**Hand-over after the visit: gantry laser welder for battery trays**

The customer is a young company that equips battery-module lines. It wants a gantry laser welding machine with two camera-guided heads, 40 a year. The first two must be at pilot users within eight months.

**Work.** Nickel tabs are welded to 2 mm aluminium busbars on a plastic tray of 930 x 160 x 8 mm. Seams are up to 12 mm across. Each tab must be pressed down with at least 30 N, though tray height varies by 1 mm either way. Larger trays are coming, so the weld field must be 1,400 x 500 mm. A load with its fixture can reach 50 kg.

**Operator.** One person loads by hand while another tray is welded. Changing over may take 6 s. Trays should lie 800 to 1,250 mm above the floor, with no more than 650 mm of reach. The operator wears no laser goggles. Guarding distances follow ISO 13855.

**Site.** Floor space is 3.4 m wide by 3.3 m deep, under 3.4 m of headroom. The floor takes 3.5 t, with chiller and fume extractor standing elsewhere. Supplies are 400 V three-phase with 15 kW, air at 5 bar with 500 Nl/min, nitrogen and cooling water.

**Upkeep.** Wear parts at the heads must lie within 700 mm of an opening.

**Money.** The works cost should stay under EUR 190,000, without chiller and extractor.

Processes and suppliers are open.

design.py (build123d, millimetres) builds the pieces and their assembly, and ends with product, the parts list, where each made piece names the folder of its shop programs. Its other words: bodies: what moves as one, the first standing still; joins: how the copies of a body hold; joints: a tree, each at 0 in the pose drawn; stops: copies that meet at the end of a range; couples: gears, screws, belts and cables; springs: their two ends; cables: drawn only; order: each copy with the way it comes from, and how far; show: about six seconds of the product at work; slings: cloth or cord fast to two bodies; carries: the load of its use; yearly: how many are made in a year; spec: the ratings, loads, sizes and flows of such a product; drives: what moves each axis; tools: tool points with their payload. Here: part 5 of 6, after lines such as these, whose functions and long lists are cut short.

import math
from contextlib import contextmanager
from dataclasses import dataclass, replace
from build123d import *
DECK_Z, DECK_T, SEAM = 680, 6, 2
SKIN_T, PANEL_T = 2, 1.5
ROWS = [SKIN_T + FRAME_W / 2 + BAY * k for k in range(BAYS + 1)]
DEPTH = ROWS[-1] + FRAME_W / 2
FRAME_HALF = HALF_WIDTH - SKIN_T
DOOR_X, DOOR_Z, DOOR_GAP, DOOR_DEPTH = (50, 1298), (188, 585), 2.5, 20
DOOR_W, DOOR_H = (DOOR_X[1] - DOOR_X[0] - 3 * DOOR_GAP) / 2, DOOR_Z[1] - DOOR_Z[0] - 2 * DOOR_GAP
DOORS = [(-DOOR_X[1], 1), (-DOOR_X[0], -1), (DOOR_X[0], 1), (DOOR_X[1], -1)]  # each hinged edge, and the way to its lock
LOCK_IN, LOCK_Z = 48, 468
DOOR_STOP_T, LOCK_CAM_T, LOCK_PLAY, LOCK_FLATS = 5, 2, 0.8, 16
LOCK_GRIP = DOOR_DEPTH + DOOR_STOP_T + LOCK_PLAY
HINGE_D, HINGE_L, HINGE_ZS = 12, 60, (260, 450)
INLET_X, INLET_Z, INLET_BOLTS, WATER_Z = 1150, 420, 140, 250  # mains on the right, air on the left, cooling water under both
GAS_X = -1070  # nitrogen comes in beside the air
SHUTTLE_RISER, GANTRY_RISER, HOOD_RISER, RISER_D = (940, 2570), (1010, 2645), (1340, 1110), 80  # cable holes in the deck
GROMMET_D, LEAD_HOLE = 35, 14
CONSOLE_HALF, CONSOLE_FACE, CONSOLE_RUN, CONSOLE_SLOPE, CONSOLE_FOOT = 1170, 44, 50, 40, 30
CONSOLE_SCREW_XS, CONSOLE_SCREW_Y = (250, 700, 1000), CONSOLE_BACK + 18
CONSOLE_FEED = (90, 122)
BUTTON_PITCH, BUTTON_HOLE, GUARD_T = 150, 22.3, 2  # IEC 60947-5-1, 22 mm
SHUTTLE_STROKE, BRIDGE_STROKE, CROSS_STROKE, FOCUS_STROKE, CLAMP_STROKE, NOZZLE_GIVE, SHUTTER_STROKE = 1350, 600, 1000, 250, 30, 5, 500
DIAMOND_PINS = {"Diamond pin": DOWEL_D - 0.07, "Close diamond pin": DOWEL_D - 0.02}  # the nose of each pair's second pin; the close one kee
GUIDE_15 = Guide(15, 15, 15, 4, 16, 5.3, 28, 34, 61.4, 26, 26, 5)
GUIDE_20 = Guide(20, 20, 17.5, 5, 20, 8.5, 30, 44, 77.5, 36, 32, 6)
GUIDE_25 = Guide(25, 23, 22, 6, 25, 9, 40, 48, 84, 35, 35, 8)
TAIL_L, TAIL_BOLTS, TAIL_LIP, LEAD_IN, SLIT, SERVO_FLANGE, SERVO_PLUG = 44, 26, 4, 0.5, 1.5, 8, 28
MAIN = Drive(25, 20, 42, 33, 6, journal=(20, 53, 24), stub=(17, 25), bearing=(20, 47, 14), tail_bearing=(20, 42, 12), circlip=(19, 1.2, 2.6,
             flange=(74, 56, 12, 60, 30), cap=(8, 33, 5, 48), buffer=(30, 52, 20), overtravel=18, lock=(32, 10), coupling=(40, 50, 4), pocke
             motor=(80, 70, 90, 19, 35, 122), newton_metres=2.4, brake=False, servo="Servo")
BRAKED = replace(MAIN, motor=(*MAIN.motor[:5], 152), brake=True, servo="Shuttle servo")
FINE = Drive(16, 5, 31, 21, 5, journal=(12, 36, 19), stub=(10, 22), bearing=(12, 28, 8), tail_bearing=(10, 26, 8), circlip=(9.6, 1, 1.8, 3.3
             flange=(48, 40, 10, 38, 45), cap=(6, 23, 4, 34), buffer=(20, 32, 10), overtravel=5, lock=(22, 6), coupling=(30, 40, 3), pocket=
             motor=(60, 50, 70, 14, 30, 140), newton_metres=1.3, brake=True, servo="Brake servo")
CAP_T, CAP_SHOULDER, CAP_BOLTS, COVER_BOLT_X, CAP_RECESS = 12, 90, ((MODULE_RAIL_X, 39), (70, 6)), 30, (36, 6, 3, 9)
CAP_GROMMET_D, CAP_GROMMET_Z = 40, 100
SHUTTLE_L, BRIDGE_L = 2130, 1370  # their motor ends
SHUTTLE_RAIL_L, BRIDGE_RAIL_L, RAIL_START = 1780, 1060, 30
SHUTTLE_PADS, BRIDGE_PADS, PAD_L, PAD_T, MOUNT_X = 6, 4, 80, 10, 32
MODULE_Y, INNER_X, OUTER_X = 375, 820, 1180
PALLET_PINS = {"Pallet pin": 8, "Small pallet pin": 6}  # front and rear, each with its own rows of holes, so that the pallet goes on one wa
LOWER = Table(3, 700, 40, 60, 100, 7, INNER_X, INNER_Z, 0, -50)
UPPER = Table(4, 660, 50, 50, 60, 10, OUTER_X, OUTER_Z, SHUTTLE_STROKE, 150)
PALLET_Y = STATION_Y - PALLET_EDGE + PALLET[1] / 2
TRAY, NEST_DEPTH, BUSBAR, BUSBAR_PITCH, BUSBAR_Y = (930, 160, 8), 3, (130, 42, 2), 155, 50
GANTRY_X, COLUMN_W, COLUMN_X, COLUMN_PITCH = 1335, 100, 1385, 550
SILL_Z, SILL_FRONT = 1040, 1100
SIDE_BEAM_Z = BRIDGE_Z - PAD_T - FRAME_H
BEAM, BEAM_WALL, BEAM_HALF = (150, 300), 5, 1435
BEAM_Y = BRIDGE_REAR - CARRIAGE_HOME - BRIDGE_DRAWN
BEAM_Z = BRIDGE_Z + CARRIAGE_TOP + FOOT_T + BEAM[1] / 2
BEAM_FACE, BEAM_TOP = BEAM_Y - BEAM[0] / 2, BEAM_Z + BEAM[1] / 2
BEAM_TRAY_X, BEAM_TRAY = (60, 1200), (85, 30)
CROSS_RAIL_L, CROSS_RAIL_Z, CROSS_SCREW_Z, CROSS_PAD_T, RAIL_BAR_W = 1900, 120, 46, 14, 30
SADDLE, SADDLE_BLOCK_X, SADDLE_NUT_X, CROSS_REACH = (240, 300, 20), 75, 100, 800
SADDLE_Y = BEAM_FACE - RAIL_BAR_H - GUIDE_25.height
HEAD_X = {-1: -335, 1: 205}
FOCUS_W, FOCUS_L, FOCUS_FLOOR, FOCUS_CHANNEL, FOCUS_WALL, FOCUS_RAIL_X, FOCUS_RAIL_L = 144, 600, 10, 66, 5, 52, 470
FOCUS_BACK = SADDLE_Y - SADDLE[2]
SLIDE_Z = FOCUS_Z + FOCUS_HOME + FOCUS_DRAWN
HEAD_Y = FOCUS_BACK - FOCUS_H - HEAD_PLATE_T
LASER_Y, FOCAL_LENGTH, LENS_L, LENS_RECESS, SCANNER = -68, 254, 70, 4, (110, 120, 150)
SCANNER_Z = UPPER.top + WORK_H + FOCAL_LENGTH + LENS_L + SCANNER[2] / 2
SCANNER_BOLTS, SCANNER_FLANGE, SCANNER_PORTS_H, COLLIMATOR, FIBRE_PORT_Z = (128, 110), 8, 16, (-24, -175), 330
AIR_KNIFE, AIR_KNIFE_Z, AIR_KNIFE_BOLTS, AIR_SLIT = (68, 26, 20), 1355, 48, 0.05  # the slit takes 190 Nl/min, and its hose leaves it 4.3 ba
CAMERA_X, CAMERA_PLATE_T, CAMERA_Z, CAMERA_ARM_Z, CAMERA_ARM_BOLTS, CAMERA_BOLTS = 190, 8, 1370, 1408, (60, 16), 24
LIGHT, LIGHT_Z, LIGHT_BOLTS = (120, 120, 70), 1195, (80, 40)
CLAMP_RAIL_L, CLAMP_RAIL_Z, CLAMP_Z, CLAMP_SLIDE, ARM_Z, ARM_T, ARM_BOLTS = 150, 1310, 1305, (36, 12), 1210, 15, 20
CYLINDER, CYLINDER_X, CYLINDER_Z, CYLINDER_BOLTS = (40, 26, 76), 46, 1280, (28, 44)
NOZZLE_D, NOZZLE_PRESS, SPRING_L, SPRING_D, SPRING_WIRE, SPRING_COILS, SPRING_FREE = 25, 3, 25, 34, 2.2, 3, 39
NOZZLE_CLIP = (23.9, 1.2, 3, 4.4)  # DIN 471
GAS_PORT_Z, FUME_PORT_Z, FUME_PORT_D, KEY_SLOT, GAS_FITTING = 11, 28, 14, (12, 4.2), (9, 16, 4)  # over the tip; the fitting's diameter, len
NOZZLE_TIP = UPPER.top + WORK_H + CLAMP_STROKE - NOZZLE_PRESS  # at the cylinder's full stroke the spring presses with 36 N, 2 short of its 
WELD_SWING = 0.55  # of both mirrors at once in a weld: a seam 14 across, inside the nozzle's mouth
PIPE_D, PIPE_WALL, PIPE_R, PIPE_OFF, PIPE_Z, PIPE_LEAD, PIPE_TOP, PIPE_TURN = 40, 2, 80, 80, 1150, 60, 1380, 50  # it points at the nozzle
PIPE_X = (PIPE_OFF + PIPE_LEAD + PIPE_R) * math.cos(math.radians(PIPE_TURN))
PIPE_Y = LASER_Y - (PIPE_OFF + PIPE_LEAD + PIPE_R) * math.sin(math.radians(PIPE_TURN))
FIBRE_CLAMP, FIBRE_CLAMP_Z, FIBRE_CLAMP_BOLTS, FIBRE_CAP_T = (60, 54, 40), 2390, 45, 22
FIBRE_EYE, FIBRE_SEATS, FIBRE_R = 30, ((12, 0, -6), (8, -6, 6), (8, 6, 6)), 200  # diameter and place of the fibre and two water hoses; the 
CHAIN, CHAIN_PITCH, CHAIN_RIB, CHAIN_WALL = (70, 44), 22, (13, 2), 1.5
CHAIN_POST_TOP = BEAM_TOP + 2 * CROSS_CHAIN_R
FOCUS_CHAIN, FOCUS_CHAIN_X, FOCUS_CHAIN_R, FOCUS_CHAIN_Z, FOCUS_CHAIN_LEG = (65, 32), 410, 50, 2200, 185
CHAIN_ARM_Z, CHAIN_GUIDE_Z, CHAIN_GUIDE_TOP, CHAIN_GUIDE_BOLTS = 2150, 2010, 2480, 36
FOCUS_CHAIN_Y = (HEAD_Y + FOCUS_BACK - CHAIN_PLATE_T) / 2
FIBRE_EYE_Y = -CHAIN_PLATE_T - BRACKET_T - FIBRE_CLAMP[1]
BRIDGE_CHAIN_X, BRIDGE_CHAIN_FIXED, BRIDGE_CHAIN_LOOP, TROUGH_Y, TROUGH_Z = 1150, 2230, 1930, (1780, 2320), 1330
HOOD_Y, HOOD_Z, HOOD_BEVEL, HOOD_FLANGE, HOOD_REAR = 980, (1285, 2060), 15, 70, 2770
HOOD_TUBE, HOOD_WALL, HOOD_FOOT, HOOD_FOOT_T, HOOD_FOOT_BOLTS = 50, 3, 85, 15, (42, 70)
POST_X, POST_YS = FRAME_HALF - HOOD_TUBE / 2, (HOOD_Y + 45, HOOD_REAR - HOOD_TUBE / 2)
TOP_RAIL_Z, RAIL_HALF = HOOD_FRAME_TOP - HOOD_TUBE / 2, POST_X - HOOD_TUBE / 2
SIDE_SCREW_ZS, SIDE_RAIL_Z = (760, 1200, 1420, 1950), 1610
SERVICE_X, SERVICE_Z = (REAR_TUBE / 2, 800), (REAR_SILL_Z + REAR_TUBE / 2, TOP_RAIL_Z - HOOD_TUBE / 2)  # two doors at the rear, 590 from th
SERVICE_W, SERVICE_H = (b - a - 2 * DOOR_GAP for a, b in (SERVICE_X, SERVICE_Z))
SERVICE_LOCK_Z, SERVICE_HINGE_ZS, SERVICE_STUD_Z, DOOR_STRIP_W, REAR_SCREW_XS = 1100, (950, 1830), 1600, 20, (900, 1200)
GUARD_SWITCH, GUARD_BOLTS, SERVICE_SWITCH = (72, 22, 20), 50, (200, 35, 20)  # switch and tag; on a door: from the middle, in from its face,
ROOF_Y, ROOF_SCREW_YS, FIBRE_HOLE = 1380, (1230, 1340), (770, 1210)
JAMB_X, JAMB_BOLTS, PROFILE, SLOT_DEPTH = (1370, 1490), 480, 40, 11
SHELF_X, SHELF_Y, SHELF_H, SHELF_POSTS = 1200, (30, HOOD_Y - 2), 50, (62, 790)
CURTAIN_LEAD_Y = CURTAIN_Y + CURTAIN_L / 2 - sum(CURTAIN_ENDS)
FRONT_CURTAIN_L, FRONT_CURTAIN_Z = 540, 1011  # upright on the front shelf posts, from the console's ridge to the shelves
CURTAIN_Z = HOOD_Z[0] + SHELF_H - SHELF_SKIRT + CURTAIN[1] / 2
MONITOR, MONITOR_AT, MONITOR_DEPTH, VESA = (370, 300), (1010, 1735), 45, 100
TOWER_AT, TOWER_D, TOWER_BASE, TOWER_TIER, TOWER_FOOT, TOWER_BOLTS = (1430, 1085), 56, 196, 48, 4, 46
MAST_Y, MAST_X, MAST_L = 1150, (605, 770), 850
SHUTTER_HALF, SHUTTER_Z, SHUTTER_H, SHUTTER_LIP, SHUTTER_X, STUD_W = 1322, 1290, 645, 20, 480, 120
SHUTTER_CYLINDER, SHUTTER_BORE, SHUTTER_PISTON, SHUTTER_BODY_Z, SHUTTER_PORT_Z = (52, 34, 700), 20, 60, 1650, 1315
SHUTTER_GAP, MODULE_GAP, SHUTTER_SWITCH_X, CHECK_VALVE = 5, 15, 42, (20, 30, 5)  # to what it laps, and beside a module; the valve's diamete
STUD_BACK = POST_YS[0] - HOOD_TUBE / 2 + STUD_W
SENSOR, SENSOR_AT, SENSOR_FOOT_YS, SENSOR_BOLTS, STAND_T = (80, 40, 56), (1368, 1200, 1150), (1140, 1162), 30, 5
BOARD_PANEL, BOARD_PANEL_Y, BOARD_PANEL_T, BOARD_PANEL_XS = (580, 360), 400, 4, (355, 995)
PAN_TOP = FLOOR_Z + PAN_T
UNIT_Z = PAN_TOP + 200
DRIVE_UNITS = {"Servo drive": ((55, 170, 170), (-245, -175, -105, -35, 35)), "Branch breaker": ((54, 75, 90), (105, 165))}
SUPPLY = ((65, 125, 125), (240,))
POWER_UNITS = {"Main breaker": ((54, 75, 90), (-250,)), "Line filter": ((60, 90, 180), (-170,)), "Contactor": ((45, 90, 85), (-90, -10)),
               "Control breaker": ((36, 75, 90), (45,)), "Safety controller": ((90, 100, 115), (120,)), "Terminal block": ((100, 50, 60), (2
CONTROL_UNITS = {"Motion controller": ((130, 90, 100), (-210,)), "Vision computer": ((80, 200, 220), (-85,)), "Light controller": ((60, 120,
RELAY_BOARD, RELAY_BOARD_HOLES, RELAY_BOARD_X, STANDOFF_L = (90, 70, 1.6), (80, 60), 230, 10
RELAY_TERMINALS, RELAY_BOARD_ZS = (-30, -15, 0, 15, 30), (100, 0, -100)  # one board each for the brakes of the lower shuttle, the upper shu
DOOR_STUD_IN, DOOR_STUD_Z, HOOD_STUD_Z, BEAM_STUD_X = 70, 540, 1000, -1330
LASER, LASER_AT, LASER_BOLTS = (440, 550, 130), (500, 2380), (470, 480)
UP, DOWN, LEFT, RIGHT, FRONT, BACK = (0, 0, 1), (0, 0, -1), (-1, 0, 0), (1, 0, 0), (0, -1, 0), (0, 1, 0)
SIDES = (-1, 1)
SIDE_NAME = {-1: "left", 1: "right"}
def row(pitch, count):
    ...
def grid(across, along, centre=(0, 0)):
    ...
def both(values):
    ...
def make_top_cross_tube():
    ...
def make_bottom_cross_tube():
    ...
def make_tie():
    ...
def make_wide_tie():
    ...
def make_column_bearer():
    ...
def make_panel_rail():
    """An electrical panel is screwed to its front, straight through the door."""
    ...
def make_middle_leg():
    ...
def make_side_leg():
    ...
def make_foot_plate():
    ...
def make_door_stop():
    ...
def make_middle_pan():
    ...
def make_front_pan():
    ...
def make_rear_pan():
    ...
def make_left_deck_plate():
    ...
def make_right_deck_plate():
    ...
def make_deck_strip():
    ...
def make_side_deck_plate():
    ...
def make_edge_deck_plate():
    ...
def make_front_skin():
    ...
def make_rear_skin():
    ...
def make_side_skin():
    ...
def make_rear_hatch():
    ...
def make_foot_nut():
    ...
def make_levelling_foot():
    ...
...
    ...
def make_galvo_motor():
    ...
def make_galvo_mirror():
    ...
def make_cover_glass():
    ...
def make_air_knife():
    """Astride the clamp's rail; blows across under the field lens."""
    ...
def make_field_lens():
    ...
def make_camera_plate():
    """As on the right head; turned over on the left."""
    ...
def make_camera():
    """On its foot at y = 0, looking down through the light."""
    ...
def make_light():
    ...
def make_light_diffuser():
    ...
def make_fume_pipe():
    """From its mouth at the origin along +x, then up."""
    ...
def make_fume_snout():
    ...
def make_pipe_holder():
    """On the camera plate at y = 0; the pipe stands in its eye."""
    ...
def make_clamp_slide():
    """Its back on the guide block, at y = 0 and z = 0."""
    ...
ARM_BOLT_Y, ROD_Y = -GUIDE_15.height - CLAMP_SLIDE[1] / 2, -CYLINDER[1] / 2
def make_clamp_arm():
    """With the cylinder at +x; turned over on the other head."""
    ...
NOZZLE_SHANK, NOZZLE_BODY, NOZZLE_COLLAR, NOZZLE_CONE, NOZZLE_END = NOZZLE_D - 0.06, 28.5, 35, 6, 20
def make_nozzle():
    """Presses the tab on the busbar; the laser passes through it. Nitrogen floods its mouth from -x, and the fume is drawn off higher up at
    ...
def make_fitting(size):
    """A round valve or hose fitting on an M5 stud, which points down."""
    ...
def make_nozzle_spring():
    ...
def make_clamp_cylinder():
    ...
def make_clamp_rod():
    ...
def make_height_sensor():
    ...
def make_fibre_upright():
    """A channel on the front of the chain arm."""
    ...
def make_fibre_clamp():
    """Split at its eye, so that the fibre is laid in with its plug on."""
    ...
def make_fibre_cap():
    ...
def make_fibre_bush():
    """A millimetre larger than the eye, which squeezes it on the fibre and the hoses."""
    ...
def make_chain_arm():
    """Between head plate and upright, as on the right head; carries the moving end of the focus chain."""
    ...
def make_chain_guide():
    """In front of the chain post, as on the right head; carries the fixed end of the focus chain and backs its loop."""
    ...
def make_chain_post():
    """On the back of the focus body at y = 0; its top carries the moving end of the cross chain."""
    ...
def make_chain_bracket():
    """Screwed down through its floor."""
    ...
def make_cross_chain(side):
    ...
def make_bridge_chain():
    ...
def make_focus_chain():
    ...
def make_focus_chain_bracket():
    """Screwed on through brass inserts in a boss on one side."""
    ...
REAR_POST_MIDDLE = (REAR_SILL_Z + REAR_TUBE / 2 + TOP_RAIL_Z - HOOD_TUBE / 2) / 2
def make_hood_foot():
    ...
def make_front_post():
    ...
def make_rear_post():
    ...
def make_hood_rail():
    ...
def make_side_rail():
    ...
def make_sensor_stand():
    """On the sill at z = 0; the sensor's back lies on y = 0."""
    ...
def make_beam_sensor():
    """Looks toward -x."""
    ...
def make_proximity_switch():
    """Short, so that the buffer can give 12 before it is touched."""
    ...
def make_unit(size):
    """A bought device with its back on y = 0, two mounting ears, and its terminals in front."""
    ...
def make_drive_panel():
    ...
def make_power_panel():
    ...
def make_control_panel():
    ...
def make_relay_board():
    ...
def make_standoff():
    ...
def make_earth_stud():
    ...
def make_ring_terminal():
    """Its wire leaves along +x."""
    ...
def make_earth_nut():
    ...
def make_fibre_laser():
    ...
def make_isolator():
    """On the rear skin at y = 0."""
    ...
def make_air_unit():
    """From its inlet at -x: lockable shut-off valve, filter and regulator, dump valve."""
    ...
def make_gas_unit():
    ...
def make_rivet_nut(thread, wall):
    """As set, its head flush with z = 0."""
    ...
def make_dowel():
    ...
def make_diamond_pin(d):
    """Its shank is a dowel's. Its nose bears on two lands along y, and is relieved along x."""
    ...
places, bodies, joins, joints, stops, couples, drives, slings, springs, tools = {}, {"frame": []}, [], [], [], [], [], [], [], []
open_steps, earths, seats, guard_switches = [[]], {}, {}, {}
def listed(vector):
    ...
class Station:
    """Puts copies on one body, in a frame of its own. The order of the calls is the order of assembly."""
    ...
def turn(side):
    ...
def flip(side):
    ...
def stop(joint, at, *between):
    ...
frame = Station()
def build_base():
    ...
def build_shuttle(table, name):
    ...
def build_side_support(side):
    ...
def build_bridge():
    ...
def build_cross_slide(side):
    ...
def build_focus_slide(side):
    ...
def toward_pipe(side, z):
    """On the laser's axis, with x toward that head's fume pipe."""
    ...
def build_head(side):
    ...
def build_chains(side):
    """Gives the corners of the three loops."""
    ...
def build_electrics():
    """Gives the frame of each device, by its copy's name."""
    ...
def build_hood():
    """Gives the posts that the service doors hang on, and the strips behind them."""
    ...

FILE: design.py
def build_console():
    console = frame.at(Pos(0, 0, DECK_Z))
    with console.aside("console", path=[(0, 0, 20), (0, -250, 0)]):
        shell = console.put("Console")
        for side in SIDES:
            console.put("Console end", (side * (CONSOLE_HALF + SKIN_T / 2), 0, 0), way=(side, 0, 0), weld=shell)
        for x, colour in zip(row(BUTTON_PITCH, 5), ("Green", "Red", None, "Amber", "Green")):
            seat, kind = console.at(button_seat(x)), "Button" if colour else "Stop"
            if not colour:
                seat.put("Stop guard", travel=20)
            seat.step(seat.add(f"{kind} barrel") + seat.add(f"{colour} button" if colour else "Stop mushroom"), travel=60)
            seat.put(f"{kind} nut", (0, 0, -SKIN_T - 5), way=DOWN, travel=20)
            seat.put(f"{kind} contacts", way=DOWN, travel=20)
    console.screws((5, 8), [(x, CONSOLE_SCREW_Y, SKIN_T) for x in both(CONSOLE_SCREW_XS)], kind="Button")


def build_door(wall, name, piece, edge, hand, width, middle_z, lock_z, hinge_zs, stud_z, post, door_stop, swing=110, tag=None):
    """The wall's face is y = 0; the door hangs at edge, and its lock lies toward hand."""
    lock_body, middle = name.replace("door", "lock"), edge + hand * (DOOR_GAP + width / 2)
    leaf, pin = wall.on(name), (edge + hand * DOOR_GAP / 2, -HINGE_D / 2 - 1)
    lock = leaf.at(Location((middle + hand * (width / 2 - LOCK_IN), 0, lock_z), (90, 0, -90)))
    plug = lock.on(lock_body)
    with leaf.aside(name, FRONT, 100):
        pan_copy = leaf.put(piece, (middle, 0, middle_z))
        earths[name] = leaf.earth((edge + hand * DOOR_STUD_IN, PANEL_T, stud_z), BACK, DOWN, pan_copy)
        parts = lock.add("Lock barrel") + plug.add("Lock plug")
        lock.step(parts, travel=40)
        lock.put("Lock nut", (0, 0, -PANEL_T - 3), way=DOWN, travel=30)
        plug.put("Lock cam", way=DOWN, travel=10)
        plug.screws((4, 8), [(0, 0, -LOCK_GRIP - LOCK_CAM_T)], DOWN, "Button")
        if tag:
            leaf.at(Plane((tag[0], PANEL_T, tag[1]), x_dir=RIGHT, z_dir=BACK).location).guard_tag()
    for z in hinge_zs:  # the halves are welded on before painting and the door is hung on them last; here one step
        halves = wall.add("Hinge fixed half", Pos(*pin, z) * flip(hand)) + leaf.add("Hinge door half", Pos(*pin, z) * flip(hand))
        wall.step(halves, FRONT, 20)
        joins.extend([[halves[0], post[0], "weld"], [halves[1], pan_copy[0], "weld"]])
    joints.append({"name": name, "type": "hinge", "on": "frame", "moves": name, "at": wall.point(*pin, lock_z), "axis": [0, 0, -hand], "range": [0, swing], "holds_by": "hand"})
    joints.append({"name": lock_body, "type": "hinge", "on": name, "moves": lock_body, "at": lock.point(0, 0, 0), "axis": wall.way((0, -hand, 0)), "range": [0, 90], "holds_by": parts})
    stop(name, 0, *pan_copy, door_stop)


def build_doors(skin, door_stops, door_posts, door_strips):
    for k, (edge, hand) in enumerate(DOORS, 1):
        build_door(frame, f"door {k}", "Left hung door" if hand > 0 else "Right hung door", edge, hand, DOOR_W, sum(DOOR_Z) / 2, LOCK_Z, HINGE_ZS, DOOR_STUD_Z, skin, door_stops[k > 2])
    rear, (x, depth, drop) = frame.at(Pos(0, HOOD_REAR, 0) * turn(-1)), SERVICE_SWITCH
    for side in SIDES:
        name = SIDE_NAME[side] + " service door"
        frame.at(Plane((side * x, HOOD_REAR - depth, SERVICE_Z[1]), x_dir=(side, 0, 0), z_dir=DOWN).location).guard_switch(name, (0, -side * 100, 0))
        build_door(rear, name, name.capitalize(), -side * SERVICE_X[1], side, SERVICE_W, REAR_POST_MIDDLE, SERVICE_LOCK_Z, SERVICE_HINGE_ZS, SERVICE_STUD_Z,
                   door_posts[side], door_strips[side][0], swing=180, tag=(-side * x, SERVICE_Z[1] - drop))


front_skin, door_stops = build_base()
shuttle_modules = {name: build_shuttle(table, name) for name, table in (("lower", LOWER), ("upper", UPPER))}
for side in SIDES:
    build_side_support(side)
bridge_modules = build_bridge()
cross_servos = {side: build_cross_slide(side) for side in SIDES}
focus_servos = {side: build_focus_slide(side) for side in SIDES}
heads = {side: build_head(side) for side in SIDES}
chain_loops = {side: build_chains(side) for side in SIDES}
devices = build_electrics()
door_posts, door_strips = build_hood()
build_console()
build_doors(front_skin, door_stops, door_posts, door_strips)


# ---------------------------------------------------------------- cables and hoses

cables = []
MOTOR_LEAD, SIGNAL_LEAD, MAINS_LEAD, AIR, WATER, FIBRE = "black rubber", "#26282c rubber", "#3c3c40 rubber", "#2456b8 plastic", "black rubber", "black rubber"
EARTH_WIRE, NITROGEN = "#b4c428 plastic", "white plastic"
LOOM_PITCH, LANE_PITCH, OVER_PANELS = 12, 8, PAN_TOP + BOARD_PANEL[1] + 22
BRANCHES = {-1: ("Branch breaker-1", "Branch breaker-2"), 1: ("Branch breaker-3", "Branch breaker-4")}  # each side's breakers: for its drives, for its laser
taken = {}


def take(what):
    """The next free terminal, lane or spot of that name."""
    taken[what] = taken.get(what, -1) + 1
    return taken[what]


def cable(d, finish, *ways):
    """Runs through the corners of its ways; each is rounded to its own radius, or to four diameters."""
    body, points, radii = zip(*(corner for way in ways for corner in way))
    headings = [(b - a).normalized() for a, b in zip(points, points[1:])]
    halves = [0, *(math.tan(math.radians(a.get_angle(b)) / 2) for a, b in zip(headings, headings[1:])), 0]
    wanted = [(radius or 4 * d) * half for radius, half in zip(radii, halves)]
    room = [min(1, (b - a).length / (p + q + 1e-9)) for a, b, p, q in zip(points, points[1:], wanted, wanted[1:])]
    through = [(body[0], points[0], headings[0])]
    for k, (before, after) in enumerate(zip(headings, headings[1:]), 1):
        tangent = wanted[k] * min(room[k - 1:k + 1])
        through.append((body[k], points[k] - before * tangent, before))
        if tangent > 80:
            through.append((body[k], points[k] + (after - before).normalized() * tangent / halves[k] * (math.hypot(1, halves[k]) - 1), (before + after).normalized()))
        through.append((body[k], points[k] + after * tangent, after))
    through.append((body[-1], points[-1], headings[-1]))
    through = [stop_at for stop_at, later in zip(through, through[1:]) if (later[1] - stop_at[1]).length > 2] + through[-1:]
    cables.append({"d": d, "finish": finish, "through": [[name, [round(v, 1) + 0.0 for v in point], listed(heading)] for name, point, heading in through]})


def lane(corners, offset):
    """A way that keeps its distance beside another, all along."""
    offset, points, way = Vector(offset), [point for _, point, _ in corners], []
    headings = [(b - a).normalized() for a, b in zip(points, points[1:])]
    for (body, point, radius), before, after in zip(corners, [headings[0], *headings], [*headings, headings[-1]]):
        mitre, bent = before + after, (after - before).length > 1e-6
        way.append((body, point + offset - before * offset.dot(mitre) / before.dot(mitre), radius and radius - bent * offset.dot((after - before * after.dot(before)).normalized())))
        offset = offset - mitre * 2 * offset.dot(mitre) / mitre.dot(mitre)
    return way


def onward(way, *steps):
    """Goes on from a way's end; each step sets some of x, y and z anew, and may name the body that holds it."""
    for step in steps:
        body, (x, y, z), _ = way[-1]
        way = [*way, (step.get("body", body), Vector(step.get("x", x), step.get("y", y), step.get("z", z)), step.get("r", 0))]
    return way


def terminal(device, z=OVER_PANELS):
    """From the next free terminal on top of a device, up to that height."""
    (station, (w, h, depth)), k = devices[device], take(device)
    across = max(1, int((w - 10) // LOOM_PITCH))
    x, y, _ = station.point(row(LOOM_PITCH, across)[k % across], 14 - depth + LOOM_PITCH * (k // across), 0)
    return [frame.corner(x, y, UNIT_Z + h / 2), frame.corner(x, y, z)]


def relay_terminal(board, z=OVER_PANELS):
    """The leads of the lower boards pass in front of those above."""
    k = int(board[-1]) - 1
    x, y = BOARD_PANEL_XS[0] + RELAY_BOARD_X + RELAY_TERMINALS[take(board)], BOARD_PANEL_Y - STANDOFF_L - RELAY_BOARD[2] - 4
    edge = UNIT_Z + RELAY_BOARD_ZS[k] + RELAY_BOARD[1] / 2 - 2
    return onward([frame.corner(x, y, edge)], *[{"z": edge + 20}, {"y": y - 30 - LANE_PITCH * k}] * (k > 0), {"z": z})


def to_floor(start, x, z):
    """Over the panel, down behind it and across the floor pans to x."""
    top, y = start[-1][1], BOARD_PANEL_Y + 90 + LANE_PITCH * (take(("floor", x > 0)) % 40)
    return [*start, frame.corner(top.X, y, top.Z), frame.corner(top.X if abs(top.X - x) > 70 else x + 70, y, z), frame.corner(x, y, z)]


def riser(start, hole, side):
    """From a terminal to a hole in the deck. Gives that way, and the cable's spot in the hole."""
    k = take((hole, side))
    u, v = row(LOOM_PITCH, 4)[k % 4], row(LOOM_PITCH, 5)[k // 4]
    x, y, z = side * hole[0] + u, hole[1] + v, PAN_TOP + 32 - v
    if hole == HOOD_RISER:
        way = [*to_floor(start, side * OUTER_X + u, z), frame.corner(side * OUTER_X + u, y, z)]
    else:
        way = to_floor(start, x, z)
    return [*way, frame.corner(x, y, z)], Vector(u, v)


def to_shuttles(start, side, z):
    way, _ = riser(start, SHUTTLE_RISER, side)
    return [*way, frame.corner(way[-1][1].X, way[-1][1].Y, z)]


def to_hood(start, side, z):
    """Up between the gantry's sill and the side panel."""
    way, spot = riser(start, HOOD_RISER, side)
    beside = side * (FRAME_HALF - 32) + spot.X
    way = onward(way, {"z": DECK_Z + 50}, {"x": beside, "z": SILL_Z - COLUMN_W - 50})
    if z > SIDE_RAIL_Z - 70:
        way = onward(way, {"z": HOOD_Z[0]}, {"x": beside - side * 70, "z": HOOD_Z[0] + 200})
    return onward(way, {"z": z})


def plug(servo, drive, k, lead):
    """Into the back of one of a servo's plugs."""
    x, y, z = drive.plug_xs[k], drive.motor[5] - SERVO_PLUG, drive.motor[0] / 2 + 7
    return [servo.corner(x, y + lead, z), servo.corner(x, y, z)]


def to_gantry(start, side, chains):
    """Up the rear column, and through the first so many of that side's three chains."""
    way, spot = riser(start, GANTRY_RISER, side)
    k, name, out = take(("chains", side)), SIDE_NAME[side], lambda u: HEAD_X[side] + side * u
    bridge, saddle, head = Station("bridge"), Station(name + " saddle"), Station(name + " head")
    across, layer, (bridge_loop, cross_loop, focus_loop) = row(LANE_PITCH, 7)[k % 7], row(LANE_PITCH, 3)[k // 7], chain_loops[side]
    low, high, top, tray_y = TROUGH_Z + CHAIN[1] / 2, BEAM_TOP + CHAIN[1] / 2, CHAIN_POST_TOP + CHAIN[1] / 2, BEAM_Y + (BEAM[0] + BEAM_TRAY[0]) / 2
    beside, behind, under = out(-75), FOCUS_BACK + 70, CHAIN_GUIDE_Z - 70
    loom = [frame.corner(side * BRIDGE_CHAIN_X, TROUGH_Y[1] + 100, low), *bridge_loop, bridge.corner(side * BRIDGE_CHAIN_X, tray_y, high),
            bridge.corner(side * BEAM_TRAY_X[0], tray_y, high), bridge.corner(side * BEAM_TRAY_X[0], BEAM_Y, high), *cross_loop, saddle.corner(beside, BEAM_Y, top), saddle.corner(beside, BEAM_Y, CHAIN_ARM_Z + 40),
            saddle.corner(beside, behind, CHAIN_ARM_Z + 40), saddle.corner(beside, behind, under), saddle.corner(out(FOCUS_CHAIN_X + 2 * FOCUS_CHAIN_R), behind, under)]
    last = [saddle.corner(out(FOCUS_CHAIN_X + 2 * FOCUS_CHAIN_R), FOCUS_CHAIN_Y, under), *focus_loop, head.corner(out(FOCUS_CHAIN_X), FOCUS_CHAIN_Y, CHAIN_ARM_Z - 70)]
    lanes = lane(loom[:(4, 10, 13)[chains - 1]], (side * across, 0, layer))
    if chains == 3:
        lanes += lane(last, (side * layer, across, 0))
    column = side * (COLUMN_X - COLUMN_W / 2 - 30) + spot.X
    return [*onward(way, {"z": DECK_Z + 70 - side * spot.X}, {"x": column}, {"z": SIDE_BEAM_Z - 150}, {"x": lanes[0][1].X, "z": SIDE_BEAM_Z - 30}, {"z": low + layer}), *lanes]


def wire_servos(side):
    drive_copies = [f"Servo drive-{k + 5 * (side > 0)}" for k in range(1, 6)]
    for k, (d, finish) in enumerate(((7, MOTOR_LEAD), (6, SIGNAL_LEAD))):
        for device, table in zip(drive_copies, ("lower", "upper")):
            end = plug(shuttle_modules[table][side][0], BRAKED, k, 140)
            cable(d, finish, to_shuttles(terminal(device), side, end[0][1].Z), end)
        end = plug(bridge_modules[side][0], MAIN, k, 220)
        cable(d, finish, to_hood(terminal(drive_copies[2]), side, end[0][1].Z), end)
    for board, table in (("Relay board-1", "lower"), ("Relay board-2", "upper")):
        end = plug(shuttle_modules[table][side][0], BRAKED, 2, 140)
        cable(4, MOTOR_LEAD, to_shuttles(relay_terminal(board), side, end[0][1].Z), end)
    return drive_copies

def wire_gantry(side, cross_drive, focus_drive):
    out = lambda u: HEAD_X[side] + side * u

    def to_head(way, u, y, z):
        front = HEAD_Y - 45 - LANE_PITCH * take(("head", side))
        return onward(way, {"y": front}, {"x": out(max(u, 0) + 60)}, {"x": out(u), "z": SLIDE_Z + 60}, {"y": HEAD_Y + y, "z": max(z, SCANNER_Z) + 60}, {"z": z})

    for device, d, finish, u, y, z, entry in (
            ("Vision computer-1", 7, SIGNAL_LEAD, 16, LASER_Y, SCANNER_Z + SCANNER[2] / 2 + SCANNER_PORTS_H, None),
            ("Scanner supply-1", 7, MOTOR_LEAD, 6, LASER_Y, SCANNER_Z + SCANNER[2] / 2 + SCANNER_PORTS_H, None),
            ("Vision computer-1", 6, SIGNAL_LEAD, CAMERA_X, LASER_Y, CAMERA_Z + 22, None),
            ("Light controller-1", 4, SIGNAL_LEAD, CAMERA_X + 45, -100, LIGHT_Z + LIGHT[2] / 2, None),
            ("Motion controller-1", 4, SIGNAL_LEAD, 95, -20, CYLINDER_Z + 10, CYLINDER_X + CYLINDER[0] / 2),
            ("Motion controller-1", 3, SIGNAL_LEAD, -104, ROD_Y - 8, CYLINDER_Z, -CYLINDER_X - CYLINDER[0] / 2),
            ("Valve island-1", 8, AIR, -78, -AIR_KNIFE[1] / 2 - 5, AIR_KNIFE_Z, -AIR_KNIFE[0] / 2),
            ("Valve island-1", 4, AIR, -88, ROD_Y, CYLINDER_Z + 22, -CYLINDER_X - CYLINDER[0] / 2),
            ("Valve island-1", 4, AIR, -96, ROD_Y, CYLINDER_Z - 26, -CYLINDER_X - CYLINDER[0] / 2)):
        cable(d, finish, onward(to_head(to_gantry(terminal(device), side, 3), u, y, z), *[{"x": out(entry)}] if entry else []))
    outlet, nozzle = [frame.corner(GAS_X + side * LANE_PITCH, DEPTH + SKIN_T + 3, INLET_Z)], heads[side].on(SIDE_NAME[side] + " nozzle").at(toward_pipe(side, NOZZLE_TIP + GAS_PORT_Z))
    way = to_head(to_gantry(outlet, side, 3), -112, ROD_Y, ARM_Z + ARM_T)[5:]
    hole, end = way[0][1], [nozzle.corner(-NOZZLE_COLLAR / 2 - GAS_FITTING[1] - lead, 0, 0) for lead in (35, 0)]
    cable(6, NITROGEN, onward(outlet, {"y": hole.Y}, {"x": hole.X}), onward(way, {"z": end[0][1].Z, "body": nozzle.body}), end)
    for k, (start, d, finish) in enumerate(((terminal(focus_drive), 7, MOTOR_LEAD), (terminal(focus_drive), 6, SIGNAL_LEAD), (relay_terminal("Relay board-3"), 4, MOTOR_LEAD))):
        end = plug(focus_servos[side], FINE, k, 90)
        cable(d, finish, onward(to_gantry(start, side, 2), {"y": end[0][1].Y, "z": end[0][1].Z}), end)
    for k, (d, finish) in enumerate(((7, MOTOR_LEAD), (6, SIGNAL_LEAD))):
        end = plug(cross_servos[side], MAIN, k, 110 + LANE_PITCH * k)
        cable(d, finish, onward(to_gantry(terminal(cross_drive), side, 1), {"x": end[0][1].X}, {"y": end[0][1].Y}), end)
    if side > 0:
        cable(3, SIGNAL_LEAD, onward(to_gantry(terminal("Motion controller-1"), side, 2), {"x": out(-SADDLE[0] / 2 - 2), "y": SADDLE_Y - SADDLE[2] / 2, "z": BEAM_TOP + 100}, {"z": BEAM_Z + CROSS_RAIL_Z / 2 + 5}))
    else:
        cable(5, EARTH_WIRE, onward(to_gantry(terminal("Terminal block-1"), side, 1), {"x": BEAM_STUD_X}), earths["beam"])


def wire_laser(side):
    """Fibre and cooling water go up a mast, and hang from the boom in loops that are long enough for the head's farthest corner."""
    # Ties in the slots hold them and the fume hose to masts and boom; they are left out
    head, x, front, rear = heads[side], side * LASER_AT[0], LASER_AT[1] - LASER[1] / 2, LASER_AT[1] + LASER[1] / 2
    boom_z, boom_y, z, eye = HOOD_Z[1] + MAST_L + PROFILE, MAST_Y + 30, PAN_TOP + LASER[2] / 2, FIBRE_CLAMP_Z
    for k, ((d, u, v), hang_x) in enumerate(zip(FIBRE_SEATS, (380, 450, 320))):
        bend, start, u, eye_y = 110 * (k == 0), frame.corner(x + 40 * k, front, z), side * u, FIBRE_EYE_Y + v
        way = to_hood([start], side, HOOD_Z[1] - 160)[-6:]
        y, hole = way[0][1].Y, (side * FIBRE_HOLE[0] + u, FIBRE_HOLE[1] + v)
        behind_shutter = [frame.corner(point.X, hole[1], point.Z) for _, point, _ in way[-2:]]
        way = [start, frame.corner(x + 40 * k, y, z), frame.corner(way[0][1].X, y, z), *way[1:-2], *behind_shutter, frame.corner(*hole, HOOD_Z[1] - 160), frame.corner(*hole, boom_z + 10 * k),
               frame.corner(side * hang_x, boom_y, boom_z + 10 * k)]
        way = [(body, point, bend or 40) for body, point, _ in way]
        if k == 0:  # down, up and down again, each turn a half circle
            hang, clamp = Vector(side * hang_x, boom_y), Vector(HEAD_X[side] + u, HEAD_Y + eye_y)
            rise = (hang + clamp) / 2 + (clamp - hang).normalized().cross(Vector(UP)) * side * math.sqrt((2 * FIBRE_R) ** 2 - (clamp - hang).length ** 2 / 4)
            low, high, middle = eye - 70, eye + 2 * FIBRE_R - 60, Station(SIDE_NAME[side] + " saddle")
            loop = [frame.corner(hang.X, hang.Y, low, FIBRE_R), middle.corner(rise.X, rise.Y, low, FIBRE_R), middle.corner(rise.X, rise.Y, high, FIBRE_R), head.corner(u, eye_y, high, FIBRE_R)]
            end = [head.corner(u, eye_y, eye - 150, FIBRE_R), head.corner(*COLLIMATOR, SCANNER_Z + FIBRE_PORT_Z + 120, FIBRE_R), head.corner(*COLLIMATOR, SCANNER_Z + FIBRE_PORT_Z)]
        else:
            over = [frame.corner(side * 450, ROOF_Y - 140, eye - 200, 70), frame.corner(side * 460, ROOF_Y + 90, eye - 200, 70), head.corner(side * 110, eye_y - 110, eye + 190, 50), head.corner(u, eye_y + 12, eye + 130, 40)]
            sagging = [frame.corner(side * 330, ROOF_Y - 40, eye - 170, 110), head.corner(side * 120, eye_y - 110, eye - 180, 70), head.corner(side * 20, eye_y - 90, eye - 180, 60),
                       head.corner(side * 60, eye_y - 60, eye + 90, 30), head.corner(u, eye_y, eye + 90, 30)]
            loop = (over, sagging)[k - 1]
            end = [head.corner(u, eye_y, eye + 40), head.corner(u, eye_y, SLIDE_Z + 100), head.corner(u - side * 10, LASER_Y, SLIDE_Z), head.corner(u - side * 10, LASER_Y, SCANNER_Z + SCANNER[2] / 2 + SCANNER_PORTS_H)]
        cable(d, WATER if k else FIBRE, way, loop, end)
    for u in row(14, 2):  # to the chiller
        cable(12, AIR, onward([frame.corner(x + side * 150, rear, WATER_Z + u)], {"y": ROWS[-1] - 45}, {"x": side * INLET_X}, {"y": DEPTH + 120}))
    for device, d, finish, u in ((BRANCHES[side][1], 10, MAINS_LEAD, -60), ("Vision computer-1", 6, SIGNAL_LEAD, -100), ("Safety controller-1", 4, SIGNAL_LEAD, -130)):
        cable(d, finish, onward(to_floor(terminal(device), x + u, PAN_TOP + 20), {"y": front}))
    pipe_top = head.corner(side * PIPE_X, PIPE_Y, PIPE_TOP)  # the fume hose ends at the boom, where the extractor's duct takes over
    cable(PIPE_D, "#3a3c44 plastic", [pipe_top, head.corner(side * PIPE_X, PIPE_Y, PIPE_TOP + 200), head.corner(side * (390 - 30 * side), -150, FOCUS_CHAIN_Z - 50),
                                      frame.corner(side * (540 - 150 * side), ROOF_Y + 150 - 50 * side, boom_z - 60), frame.corner(side * 505, ROOF_Y - 115, boom_z - 60), frame.corner(side * 505, ROOF_Y - 115, boom_z - 380),
                                      frame.corner(side * 735, MAST_Y + PROFILE + 5, boom_z - 380), frame.corner(side * 735, MAST_Y + PROFILE + 5, boom_z + 60)])


def wire_hood(side):
    control = lambda: terminal("Motion controller-1")
    cable(5, SIGNAL_LEAD, onward(to_hood(control(), side, SENSOR_AT[2] + 75), {"x": side * (SENSOR_AT[0] + 15), "y": SENSOR_AT[1]}, {"z": SENSOR_AT[2] + SENSOR[2] / 2}))
    safety, name, cylinder_y = lambda: terminal("Safety controller-1"), SIDE_NAME[side] + " service door", STUD_BACK + SHUTTER_CYLINDER[1] / 2
    for z, last in ((DECK_Z + 24, ({"z": CURTAIN_Z}, {"x": side * SHELF_X})), (DECK_Z + 16, ({"y": SHELF_POSTS[0]}, {"z": FRONT_CURTAIN_Z - FRONT_CURTAIN_L / 2}))):
        cable(5, SIGNAL_LEAD, onward(riser(safety(), HOOD_RISER, side)[0], {"z": z}, {"x": side * (JAMB_X[0] - PROFILE - 14), "y": HOOD_Y + 70}, {"y": CURTAIN_LEAD_Y},
                                     {"x": side * (RAIL_HALF - 8), "y": CURTAIN_LEAD_Y}, *last))
    flank = side * SHUTTER_X - SHUTTER_CYLINDER[0] / 2
    pilot = flank - CHECK_VALVE[1] / 2  # one hose lifts the shutter through the check valve; the other opens that valve, and goes on to the upper port
    for y, last in ((STUD_BACK - 52, ({"x": flank - CHECK_VALVE[1] - 45}, {"y": cylinder_y}, {"x": flank - CHECK_VALVE[1]})), (STUD_BACK - 40, ({"x": pilot}, {"y": cylinder_y - CHECK_VALVE[0] / 2}))):
        cable(6, AIR, onward(to_hood(terminal("Valve island-1"), side, SHUTTER_PORT_Z), {"x": side * SHUTTER_HALF, "y": y}, *last))
    cable(4, AIR, onward([frame.corner(pilot, cylinder_y, SHUTTER_PORT_Z + CHECK_VALVE[0] / 2)], {"z": 2 * SHUTTER_BODY_Z - SHUTTER_PORT_Z}, {"x": flank}))
    into = lambda switch, way=1: [guard_switches[switch].corner(way * (GUARD_SWITCH[0] / 2 + lead), 0, GUARD_SWITCH[2] / 2) for lead in (25, 0)]
    end = into(name)
    cable(4, SIGNAL_LEAD, onward(to_hood(safety(), side, end[0][1].Z), {"x": side * POST_X, "y": ROOF_Y}, {"y": HOOD_REAR - HOOD_TUBE - 12}, {"x": end[0][1].X + side * 60}), end)
    strap = earths["beside " + name][::-1]
    cable(4, EARTH_WIRE, onward(strap, {"z": SERVICE_STUD_Z - 140}, {"x": earths[name][0][1].X, "body": name}, {"y": earths[name][0][1].Y}), earths[name][1:])
    if side < 0:
        for switch, way, z in (("shutter up", 1, SHUTTER_PORT_Z - 14), ("shutter down", -1, SHUTTER_PORT_Z - 20)):
            end = into(switch, way)
            beside = end[0][1].X + 50 * (way > 0)
            cable(4, SIGNAL_LEAD, onward(to_hood(safety(), side, z), {"x": side * SHUTTER_HALF, "y": STUD_BACK - 30}, {"x": beside}, {"y": end[0][1].Y}, *[{"z": end[0][1].Z}] * (way > 0)), end)
        return
    post = earths["hood"][0][1]
    cable(5, EARTH_WIRE, onward(to_hood(terminal("Terminal block-1"), side, post.Z), {"x": post.X, "y": post.Y + 30}), earths["hood"])
    for device, d, u in (("Vision computer-1", 7, 60), ("Power supply-1", 5, 100)):
        cable(d, SIGNAL_LEAD, onward(to_hood(terminal(device), side, MONITOR_AT[1] - 100), {"x": MONITOR_AT[0] + u}, {"y": HOOD_Y + MONITOR_DEPTH}))
    cable(6, SIGNAL_LEAD, onward(to_hood(control(), side, HOOD_Z[1] - 200), {"x": TOWER_AT[0], "y": TOWER_AT[1], "z": HOOD_Z[1] - 100}, {"z": HOOD_Z[1] + TOWER_BASE - 50}))
    for k, switch in enumerate(bridge_modules[side][1]):
        end = [switch.corner(8, 0, -40 + 8 * k), switch.corner(8, 0, -8)]
        cable(3, SIGNAL_LEAD, onward(to_hood(control(), side, end[0][1].Z), {"x": end[0][1].X, "y": ROOF_Y - 60}), end)
    for table in ("lower", "upper"):
        for k, switch in enumerate(shuttle_modules[table][side][1]):
            end = [switch.corner(8, 0, -40 + 8 * k), switch.corner(8, 0, -8)]
            cable(3, SIGNAL_LEAD, onward(to_shuttles(control(), side, end[0][1].Z), {"x": end[0][1].X, "y": SHUTTLE_RISER[1] - 45}), end)


def wire_cabinet(drive_copies):
    def link(d, finish, *names):
        for a, b in zip(names, names[1:]):
            z = OVER_PANELS - 15 - LANE_PITCH * (take("link") % 3)
            cable(d, finish, *[(terminal if name in devices else relay_terminal)(name, z)[::way] for name, way in ((a, 1), (b, -1))])

    for device, d, finish, x in (("Main breaker-1", 14, MAINS_LEAD, INLET_X), ("Valve island-1", 12, AIR, -INLET_X - 7), ("Motion controller-1", 4, SIGNAL_LEAD, -INLET_X + 3),
                                 ("Safety controller-1", 4, SIGNAL_LEAD, -INLET_X + 9), ("Motion controller-1", 5, SIGNAL_LEAD, GAS_X)):
        cable(d, finish, onward(to_floor(terminal(device), x, PAN_TOP + 12), {"y": ROWS[-1] - 200}, {"z": INLET_Z}, {"y": DEPTH + SKIN_T + 3}))
    link(11, MAINS_LEAD, "Main breaker-1", "Line filter-1", "Contactor-1", "Contactor-2", "Terminal block-1")
    link(8, MAINS_LEAD, "Line filter-1", "Control breaker-1", "Power supply-1", "Scanner supply-1")
    for bank, (for_drives, for_laser) in zip((drive_copies[:5], drive_copies[5:]), BRANCHES.values()):
        link(11, MAINS_LEAD, "Terminal block-1", for_laser)
        link(9, MAINS_LEAD, for_laser, for_drives, *bank)
    link(4, SIGNAL_LEAD, "Safety controller-1", "Valve island-1")
    link(5, SIGNAL_LEAD, "Power supply-1", "Safety controller-1", "Contactor-1", "Contactor-2")
    link(6, SIGNAL_LEAD, "Safety controller-1", *drive_copies[::-1])
    link(4, SIGNAL_LEAD, "Safety controller-1", "Motion controller-1")
    link(5, SIGNAL_LEAD, "Power supply-1", "Light controller-1", "Vision computer-1", "Motion controller-1", "Valve island-1")
    link(6, SIGNAL_LEAD, "Motion controller-1", *drive_copies[::-1])
    for board, k in enumerate((0, 1, 4), 1):
        for device in ("Safety controller-1", drive_copies[k], drive_copies[k + 5]):
            link(4, SIGNAL_LEAD, device, f"Relay board-{board}")
    base = earths["base"][0][1]
    cable(6, EARTH_WIRE, onward(terminal("Terminal block-1"), {"x": base.X, "y": base.Y + 90}, {"y": base.Y + 30, "z": base.Z}), earths["base"])
    for k in range(1, len(DOORS) + 1):  # each strap hangs in a loop, for the door's whole swing
        cable(4, EARTH_WIRE, onward(earths[f"beside door {k}"][::-1], {"z": DOOR_STUD_Z - 100}, {"y": earths[f"door {k}"][0][1].Y, "body": f"door {k}"}), earths[f"door {k}"][1:])
    for x in row(BUTTON_PITCH, 5):  # two cores to each contact; the emergency stop has two channels
        seat = frame.at(Pos(0, 0, DECK_Z) * button_seat(x))
        for u, v in grid(10, 20)[2 * bool(x):]:
            k = take("console")
            feed = (CONSOLE_FEED[0] + row(4, 4)[k % 4], CONSOLE_FEED[1] + row(4, 3)[k // 4])
            way = onward(terminal("Safety controller-1" if x in (0, BUTTON_PITCH) else "Motion controller-1"), {"x": feed[0], "y": feed[1]}, {"z": DECK_Z + 11}, {"x": feed[0] + math.copysign(20, x - feed[0]), "y": feed[1] - 25})
            cable(2.5, SIGNAL_LEAD, way, [seat.corner(u, v, -64), seat.corner(u, v, -48)])


drive_copies = {side: wire_servos(side) for side in SIDES}
for side in SIDES:
    wire_gantry(side, *drive_copies[side][3:])
    wire_laser(side)
    wire_hood(side)
wire_cabinet(drive_copies[-1] + drive_copies[1])



def over_busbars(table, y, left, right):
    """The moves that bring the two heads over two busbars of the row at y."""
    xs = [table.pallet_x + x for x, row_y in busbar_spots() if row_y == y]
    return {"left cross slide": xs[left] - HEAD_X[-1], "right cross slide": xs[right] - HEAD_X[1], "bridge": UPPER.y + PALLET_Y + y - HEAD_Y - LASER_Y, "shutter": SHUTTER_STROKE,
            **{f"{name} focus slide": table.top - UPPER.top for name in SIDE_NAME.values()}}


def pressed(down):
    return {f"{name} {joint}": down * at for name in SIDE_NAME.values() for joint, at in (("clamp", CLAMP_STROKE), ("nozzle", NOZZLE_PRESS))}


def aimed(first, second):
    return {f"{name} {which} mirror": angle for name in SIDE_NAME.values() for which, angle in (("first", first), ("second", second))}


weld = [{"move": {**pressed(True), **aimed(-WELD_SWING, -WELD_SWING)}, "seconds": 0.3}, {"move": aimed(WELD_SWING, WELD_SWING), "light": True, "seconds": 0.2},
        {"move": {**pressed(False), **aimed(0, 0)}, "seconds": 0.3}]
show = [{"move": over_busbars(UPPER, -BUSBAR_Y, 0, 3), "seconds": 1.1}, *weld,
        {"move": {"shutter": 0, "left focus slide": 30, "right focus slide": 30}, "seconds": 1.1},
        {"move": {"lower shuttle": SHUTTLE_STROKE, "upper shuttle": -SHUTTLE_STROKE}, "seconds": 2.9},
        {"move": over_busbars(LOWER, BUSBAR_Y, 0, 4), "seconds": 1.1}, *weld]


def copies(name, piece):
    return [place * piece for place in places[name]]


if __name__ == "__main__":
    assembly = Compound(children=[
        *copies("Bottom cross tube", make_bottom_cross_tube()),  # Bottom cross tube
        *copies("Foot plate", make_foot_plate()),  # Foot plate
        *copies("Tie", make_tie()),  # Tie
        *copies("Side leg", make_side_leg()),  # Side leg
        *copies("Middle leg", make_middle_leg()),  # Middle leg
        *copies("Front pan", make_front_pan()),  # Front pan
        *copies("Middle pan", make_middle_pan()),  # Middle pan
        *copies("Rear pan", make_rear_pan()),  # Rear pan
        *copies("Top cross tube", make_top_cross_tube()),  # Top cross tube
        *copies("Door stop", make_door_stop()),  # Door stop
        *copies("Wide tie", make_wide_tie()),  # Wide tie
        *copies("Column bearer", make_column_bearer()),  # Column bearer
        *copies("Panel rail", make_panel_rail()),  # Panel rail
        *copies("Middle baffle", make_middle_baffle()),  # Middle baffle
        *copies("Side baffle", make_side_baffle()),  # Side baffle
        *copies("Console guard", make_console_guard()),  # Console guard
        *copies("Left deck plate", make_left_deck_plate()),  # Left deck plate
        *copies("Right deck plate", make_right_deck_plate()),  # Right deck plate
        *copies("Deck strip", make_deck_strip()),  # Deck strip
        *copies("Side deck plate", make_side_deck_plate()),  # Side deck plate
        *copies("Edge deck plate", make_edge_deck_plate()),  # Edge deck plate
        *copies("Front skin", make_front_skin()),  # Front skin
        *copies("Rear skin", make_rear_skin()),  # Rear skin
        *copies("Side skin", make_side_skin()),  # Side skin
        *copies("Module pad", make_module_pad()),  # Module pad
        *copies("Trestle front post", make_trestle_front_post()),  # Trestle front post
        *copies("Trestle post", make_trestle_post()),  # Trestle post
        *copies("Trestle beam", make_trestle_beam()),  # Trestle beam
        *copies("Trestle spacer", make_trestle_spacer()),  # Trestle spacer
        *copies("Sole plate", make_sole_plate()),  # Sole plate
        *copies("Foot nut", make_foot_nut()),  # Foot nut
        *copies("Levelling foot", make_levelling_foot()),  # Levelling foot
        *copies("Rivet nut M5 for 3", make_rivet_nut(5, HOOD_WALL)),  # Rivet nut M5 for 3
        *copies("Rivet nut M6 for 3", make_rivet_nut(6, HOOD_WALL)),  # Rivet nut M6 for 3
        *copies("Rivet nut M4 for 2", make_rivet_nut(4, SKIN_T)),  # Rivet nut M4 for 2
        *copies("Rivet nut M4 for 3", make_rivet_nut(4, HOOD_WALL)),  # Rivet nut M4 for 3
        *copies("Dowel", make_dowel()),  # Dowel
        *copies("Diamond pin", make_diamond_pin(DIAMOND_PINS["Diamond pin"])),  # Diamond pin
        *copies("Close diamond pin", make_diamond_pin(DIAMOND_PINS["Close diamond pin"])),  # Close diamond pin
        *copies("Earth stud", make_earth_stud()),  # Earth stud
        *copies("Ring terminal", make_ring_terminal()),  # Ring terminal
        *copies("Earth nut", make_earth_nut()),  # Earth nut
        *copies("Deck grommet", make_grommet(RISER_D, DECK_T)),  # Deck grommet
        *copies("Wall grommet", make_grommet(GROMMET_D, SKIN_T)),  # Wall grommet
        *copies("Console grommet", make_grommet(GROMMET_D, DECK_T)),  # Console grommet
        *copies("Shuttle body", make_module_body(SHUTTLE_L, SHUTTLE_STROKE, SHUTTLE_RAIL_L, SHUTTLE_PADS)),  # Shuttle body
        *copies("Shuttle rail", make_rail(GUIDE_20, SHUTTLE_RAIL_L)),  # Shuttle rail
        *copies("Guide block 20", make_guide_block(GUIDE_20)),  # Guide block 20
        *copies("Drive block 25", make_drive_block(MAIN)),  # Drive block 25
        *copies("Fixed bearing 25 inner ring", make_inner_ring(MAIN.bearing)),  # Fixed bearing 25 inner ring
        *copies("Fixed bearing 25 outer ring", make_outer_ring(MAIN.bearing)),  # Fixed bearing 25 outer ring
        *copies("Bearing cap 25", make_bearing_cap(MAIN)),  # Bearing cap 25
        *copies("Buffer ring 25", make_buffer_ring(MAIN)),  # Buffer ring 25
        *copies("Shuttle screw", make_ball_screw(MAIN, SHUTTLE_STROKE)),  # Shuttle screw
        *copies("Shuttle screw nut", make_ball_nut(MAIN)),  # Shuttle screw nut
        *copies("Nut block 25", make_nut_block(MAIN)),  # Nut block 25
        *copies("Bearing nut 25", make_bearing_nut(MAIN)),  # Bearing nut 25
        *copies("Coupling 25", make_coupling(MAIN)),  # Coupling 25
        *copies("Servo", make_servo(MAIN)),  # Servo
        *copies("Servo rotor", make_servo_rotor(MAIN)),  # Servo rotor
        *copies("Shuttle servo", make_servo(BRAKED)),  # Shuttle servo
        *copies("Shuttle servo rotor", make_servo_rotor(BRAKED)),  # Shuttle servo rotor
        *copies("Tail block 25", make_tail_block(MAIN)),  # Tail block 25
        *copies("Tail bearing 25 inner ring", make_inner_ring(MAIN.tail_bearing)),  # Tail bearing 25 inner ring
        *copies("Tail bearing 25 outer ring", make_outer_ring(MAIN.tail_bearing)),  # Tail bearing 25 outer ring
        *copies("Circlip 20", make_circlip(*MAIN.circlip)),  # Circlip 20
        *copies("Carriage", make_carriage()),  # Carriage
        *copies("Glide strip", make_glide_strip()),  # Glide strip
        *copies("Front cap", make_front_cap()),  # Front cap
        *copies("Motor cap", make_motor_cap()),  # Motor cap
        *copies("Cap grommet", make_grommet(CAP_GROMMET_D, CAP_T)),  # Cap grommet
        *copies("Rating plate", make_rating_plate()),  # Rating plate
        *copies("Shuttle cover", make_module_cover(SHUTTLE_L)),  # Shuttle cover
        *copies("Limit switch", make_limit_switch()),  # Limit switch
        *copies("Limit flag", make_limit_flag()),  # Limit flag
        *copies("Lower inner tube", make_inner_tube(LOWER)),  # Lower inner tube
        *copies("Carriage foot", make_carriage_foot()),  # Carriage foot
        *copies("Lower outer tube", make_outer_tube(LOWER)),  # Lower outer tube
        *copies("Lower rib", make_rib(LOWER)),  # Lower rib
        *copies("Lower edge strip", make_edge_strip(LOWER)),  # Lower edge strip
        *copies("Lower table plate", make_table_plate(LOWER)),  # Lower table plate
        *copies("Pallet", make_pallet()),  # Pallet
        *copies("Pallet pin", make_pallet_pin(PALLET_PINS["Pallet pin"])),  # Pallet pin
        *copies("Small pallet pin", make_pallet_pin(PALLET_PINS["Small pallet pin"])),  # Small pallet pin
        *copies("Cell tray", make_cell_tray()),  # Cell tray
        *copies("Busbar", make_busbar()),  # Busbar
        *copies("Flexible circuit", make_flexible_circuit()),  # Flexible circuit
        *copies("Upper inner tube", make_inner_tube(UPPER)),  # Upper inner tube
        *copies("Upper outer tube", make_outer_tube(UPPER)),  # Upper outer tube
        *copies("Upper rib", make_rib(UPPER)),  # Upper rib
        *copies("Upper edge strip", make_edge_strip(UPPER)),  # Upper edge strip
        *copies("Upper table plate", make_table_plate(UPPER)),  # Upper table plate
        *copies("Column foot", make_column_foot()),  # Column foot
        *copies("Column", make_column()),  # Column
        *copies("Sill nose", make_sill_nose()),  # Sill nose
        *copies("Sill", make_sill()),  # Sill
        *copies("Side beam", make_side_beam()),  # Side beam
        *copies("Chain trough", make_chain_trough()),  # Chain trough
        *copies("Sensor stand", make_sensor_stand()),  # Sensor stand
        *copies("Beam sensor", make_beam_sensor()),  # Beam sensor
        *copies("Bridge body", make_module_body(BRIDGE_L, BRIDGE_STROKE, BRIDGE_RAIL_L, BRIDGE_PADS)),  # Bridge body
        *copies("Bridge rail", make_rail(GUIDE_20, BRIDGE_RAIL_L)),  # Bridge rail
        *copies("Bridge screw", make_ball_screw(MAIN, BRIDGE_STROKE)),  # Bridge screw
        *copies("Bridge screw nut", make_ball_nut(MAIN)),  # Bridge screw nut
        *copies("Bridge cover", make_module_cover(BRIDGE_L)),  # Bridge cover
        *copies("Beam", make_beam()),  # Beam
        *copies("Beam end", make_beam_end()),  # Beam end
        *copies("Beam tray", make_beam_tray()),  # Beam tray
        *copies("Drive pad", make_drive_pad()),  # Drive pad
        *copies("Tail pad", make_tail_pad()),  # Tail pad
        *copies("Rail bar", make_rail_bar()),  # Rail bar
        *copies("Cross rail", make_rail(GUIDE_25, CROSS_RAIL_L)),  # Cross rail
        *copies("Guide block 25", make_guide_block(GUIDE_25)),  # Guide block 25
        *copies("Cross screw", make_ball_screw(MAIN, CROSS_STROKE)),  # Cross screw
        *copies("Cross screw nut", make_ball_nut(MAIN)),  # Cross screw nut
        *copies("Saddle", make_saddle()),  # Saddle
        *copies("Saddle buffer", make_saddle_buffer()),  # Saddle buffer
        *copies("Focus body", make_focus_body()),  # Focus body
        *copies("Focus rail", make_rail(GUIDE_15, FOCUS_RAIL_L)),  # Focus rail
        *copies("Guide block 15", make_guide_block(GUIDE_15)),  # Guide block 15
        *copies("Drive block 16", make_drive_block(FINE)),  # Drive block 16
        *copies("Fixed bearing 16 inner ring", make_inner_ring(FINE.bearing)),  # Fixed bearing 16 inner ring
        *copies("Fixed bearing 16 outer ring", make_outer_ring(FINE.bearing)),  # Fixed bearing 16 outer ring
        *copies("Bearing cap 16", make_bearing_cap(FINE)),  # Bearing cap 16
        *copies("Buffer ring 16", make_buffer_ring(FINE)),  # Buffer ring 16
        *copies("Focus screw", make_ball_screw(FINE, FOCUS_STROKE)),  # Focus screw
        *copies("Focus screw nut", make_ball_nut(FINE)),  # Focus screw nut
        *copies("Nut block 16", make_nut_block(FINE)),  # Nut block 16
        *copies("Bearing nut 16", make_bearing_nut(FINE)),  # Bearing nut 16
        *copies("Coupling 16", make_coupling(FINE)),  # Coupling 16
        *copies("Brake servo", make_servo(FINE)),  # Brake servo
        *copies("Brake servo rotor", make_servo_rotor(FINE)),  # Brake servo rotor
        *copies("Tail block 16", make_tail_block(FINE)),  # Tail block 16
        *copies("Tail bearing 16 inner ring", make_inner_ring(FINE.tail_bearing)),  # Tail bearing 16 inner ring
        *copies("Tail bearing 16 outer ring", make_outer_ring(FINE.tail_bearing)),  # Tail bearing 16 outer ring
        *copies("Circlip 10", make_circlip(*FINE.circlip)),  # Circlip 10
        *copies("Chain post", make_chain_post()),  # Chain post
        *copies("Chain guide", make_chain_guide()),  # Chain guide
        *copies("Proximity switch", make_proximity_switch()),  # Proximity switch
        *copies("Head plate", make_head_plate()),  # Head plate
        *copies("Clamp rail", make_rail(GUIDE_15, CLAMP_RAIL_L)),  # Clamp rail
        *copies("Clamp cylinder", make_clamp_cylinder()),  # Clamp cylinder
        *copies("Clamp rod", make_clamp_rod()),  # Clamp rod
        *copies("Height sensor", make_height_sensor()),  # Height sensor
        *copies("Air knife", make_air_knife()),  # Air knife
        *copies("Clamp slide", make_clamp_slide()),  # Clamp slide

        *copies("Clamp arm", make_clamp_arm()),  # Clamp arm
        *copies("Nozzle spring", make_nozzle_spring()),  # Nozzle spring
        *copies("Nozzle", make_nozzle()),  # Nozzle
        *copies("Circlip 25", make_circlip(*NOZZLE_CLIP)),  # Circlip 25
        *copies("Gas fitting", make_fitting(GAS_FITTING)),  # Gas fitting
        *copies("Camera plate", make_camera_plate()),  # Camera plate
        *copies("Camera", make_camera()),  # Camera
        *copies("Light", make_light()),  # Light
        *copies("Light diffuser", make_light_diffuser()),  # Light diffuser
        *copies("Fume pipe", make_fume_pipe()),  # Fume pipe
        *copies("Fume snout", make_fume_snout()),  # Fume snout
        *copies("Pipe holder", make_pipe_holder()),  # Pipe holder
        *copies("Fibre upright", make_fibre_upright()),  # Fibre upright
        *copies("Fibre clamp", make_fibre_clamp()),  # Fibre clamp
        *copies("Chain arm", make_chain_arm()),  # Chain arm
        *copies("Fibre bush", make_fibre_bush()),  # Fibre bush
        *copies("Fibre cap", make_fibre_cap()),  # Fibre cap
        *copies("Scanner", make_scanner()),  # Scanner
        *copies("Field lens", make_field_lens()),  # Field lens
        *copies("Cover glass", make_cover_glass()),  # Cover glass
        *copies("Galvo motor", make_galvo_motor()),  # Galvo motor
        *copies("Galvo mirror", make_galvo_mirror()),  # Galvo mirror
        *copies("Bridge chain", make_bridge_chain()),  # Bridge chain
        *copies("Chain bracket", make_chain_bracket()),  # Chain bracket
        *copies("Left cross chain", make_cross_chain(-1)),  # Left cross chain
        *copies("Focus chain", make_focus_chain()),  # Focus chain
        *copies("Focus chain bracket", make_focus_chain_bracket()),  # Focus chain bracket
        *copies("Right cross chain", make_cross_chain(1)),  # Right cross chain
        *copies("Drive panel", make_drive_panel()),  # Drive panel
        *copies("Servo drive", make_unit(DRIVE_UNITS["Servo drive"][0])),  # Servo drive
        *copies("Branch breaker", make_unit(DRIVE_UNITS["Branch breaker"][0])),  # Branch breaker
        *copies("Scanner supply", make_unit(SUPPLY[0])),  # Scanner supply
        *copies("Power supply", make_unit(SUPPLY[0])),  # Power supply
        *copies("Control panel", make_control_panel()),  # Control panel
        *copies("Motion controller", make_unit(CONTROL_UNITS["Motion controller"][0])),  # Motion controller
        *copies("Vision computer", make_unit(CONTROL_UNITS["Vision computer"][0])),  # Vision computer
        *copies("Light controller", make_unit(CONTROL_UNITS["Light controller"][0])),  # Light controller
        *copies("Valve island", make_unit(CONTROL_UNITS["Valve island"][0])),  # Valve island
        *copies("Standoff", make_standoff()),  # Standoff
        *copies("Relay board", make_relay_board()),  # Relay board
        *copies("Power panel", make_power_panel()),  # Power panel
        *copies("Main breaker", make_unit(POWER_UNITS["Main breaker"][0])),  # Main breaker
        *copies("Line filter", make_unit(POWER_UNITS["Line filter"][0])),  # Line filter
        *copies("Contactor", make_unit(POWER_UNITS["Contactor"][0])),  # Contactor
        *copies("Control breaker", make_unit(POWER_UNITS["Control breaker"][0])),  # Control breaker
        *copies("Safety controller", make_unit(POWER_UNITS["Safety controller"][0])),  # Safety controller
        *copies("Terminal block", make_unit(POWER_UNITS["Terminal block"][0])),  # Terminal block
        *copies("Fibre laser", make_fibre_laser()),  # Fibre laser
        *copies("Rear hatch", make_rear_hatch()),  # Rear hatch
        *copies("Air unit", make_air_unit()),  # Air unit
        *copies("Gas unit", make_gas_unit()),  # Gas unit
        *copies("Isolator", make_isolator()),  # Isolator
        *copies("Hood foot", make_hood_foot()),  # Hood foot
        *copies("Front post", make_front_post()),  # Front post
        *copies("Rear post", make_rear_post()),  # Rear post
        *copies("Side rail", make_side_rail()),  # Side rail
        *copies("Hood rail", make_hood_rail()),  # Hood rail
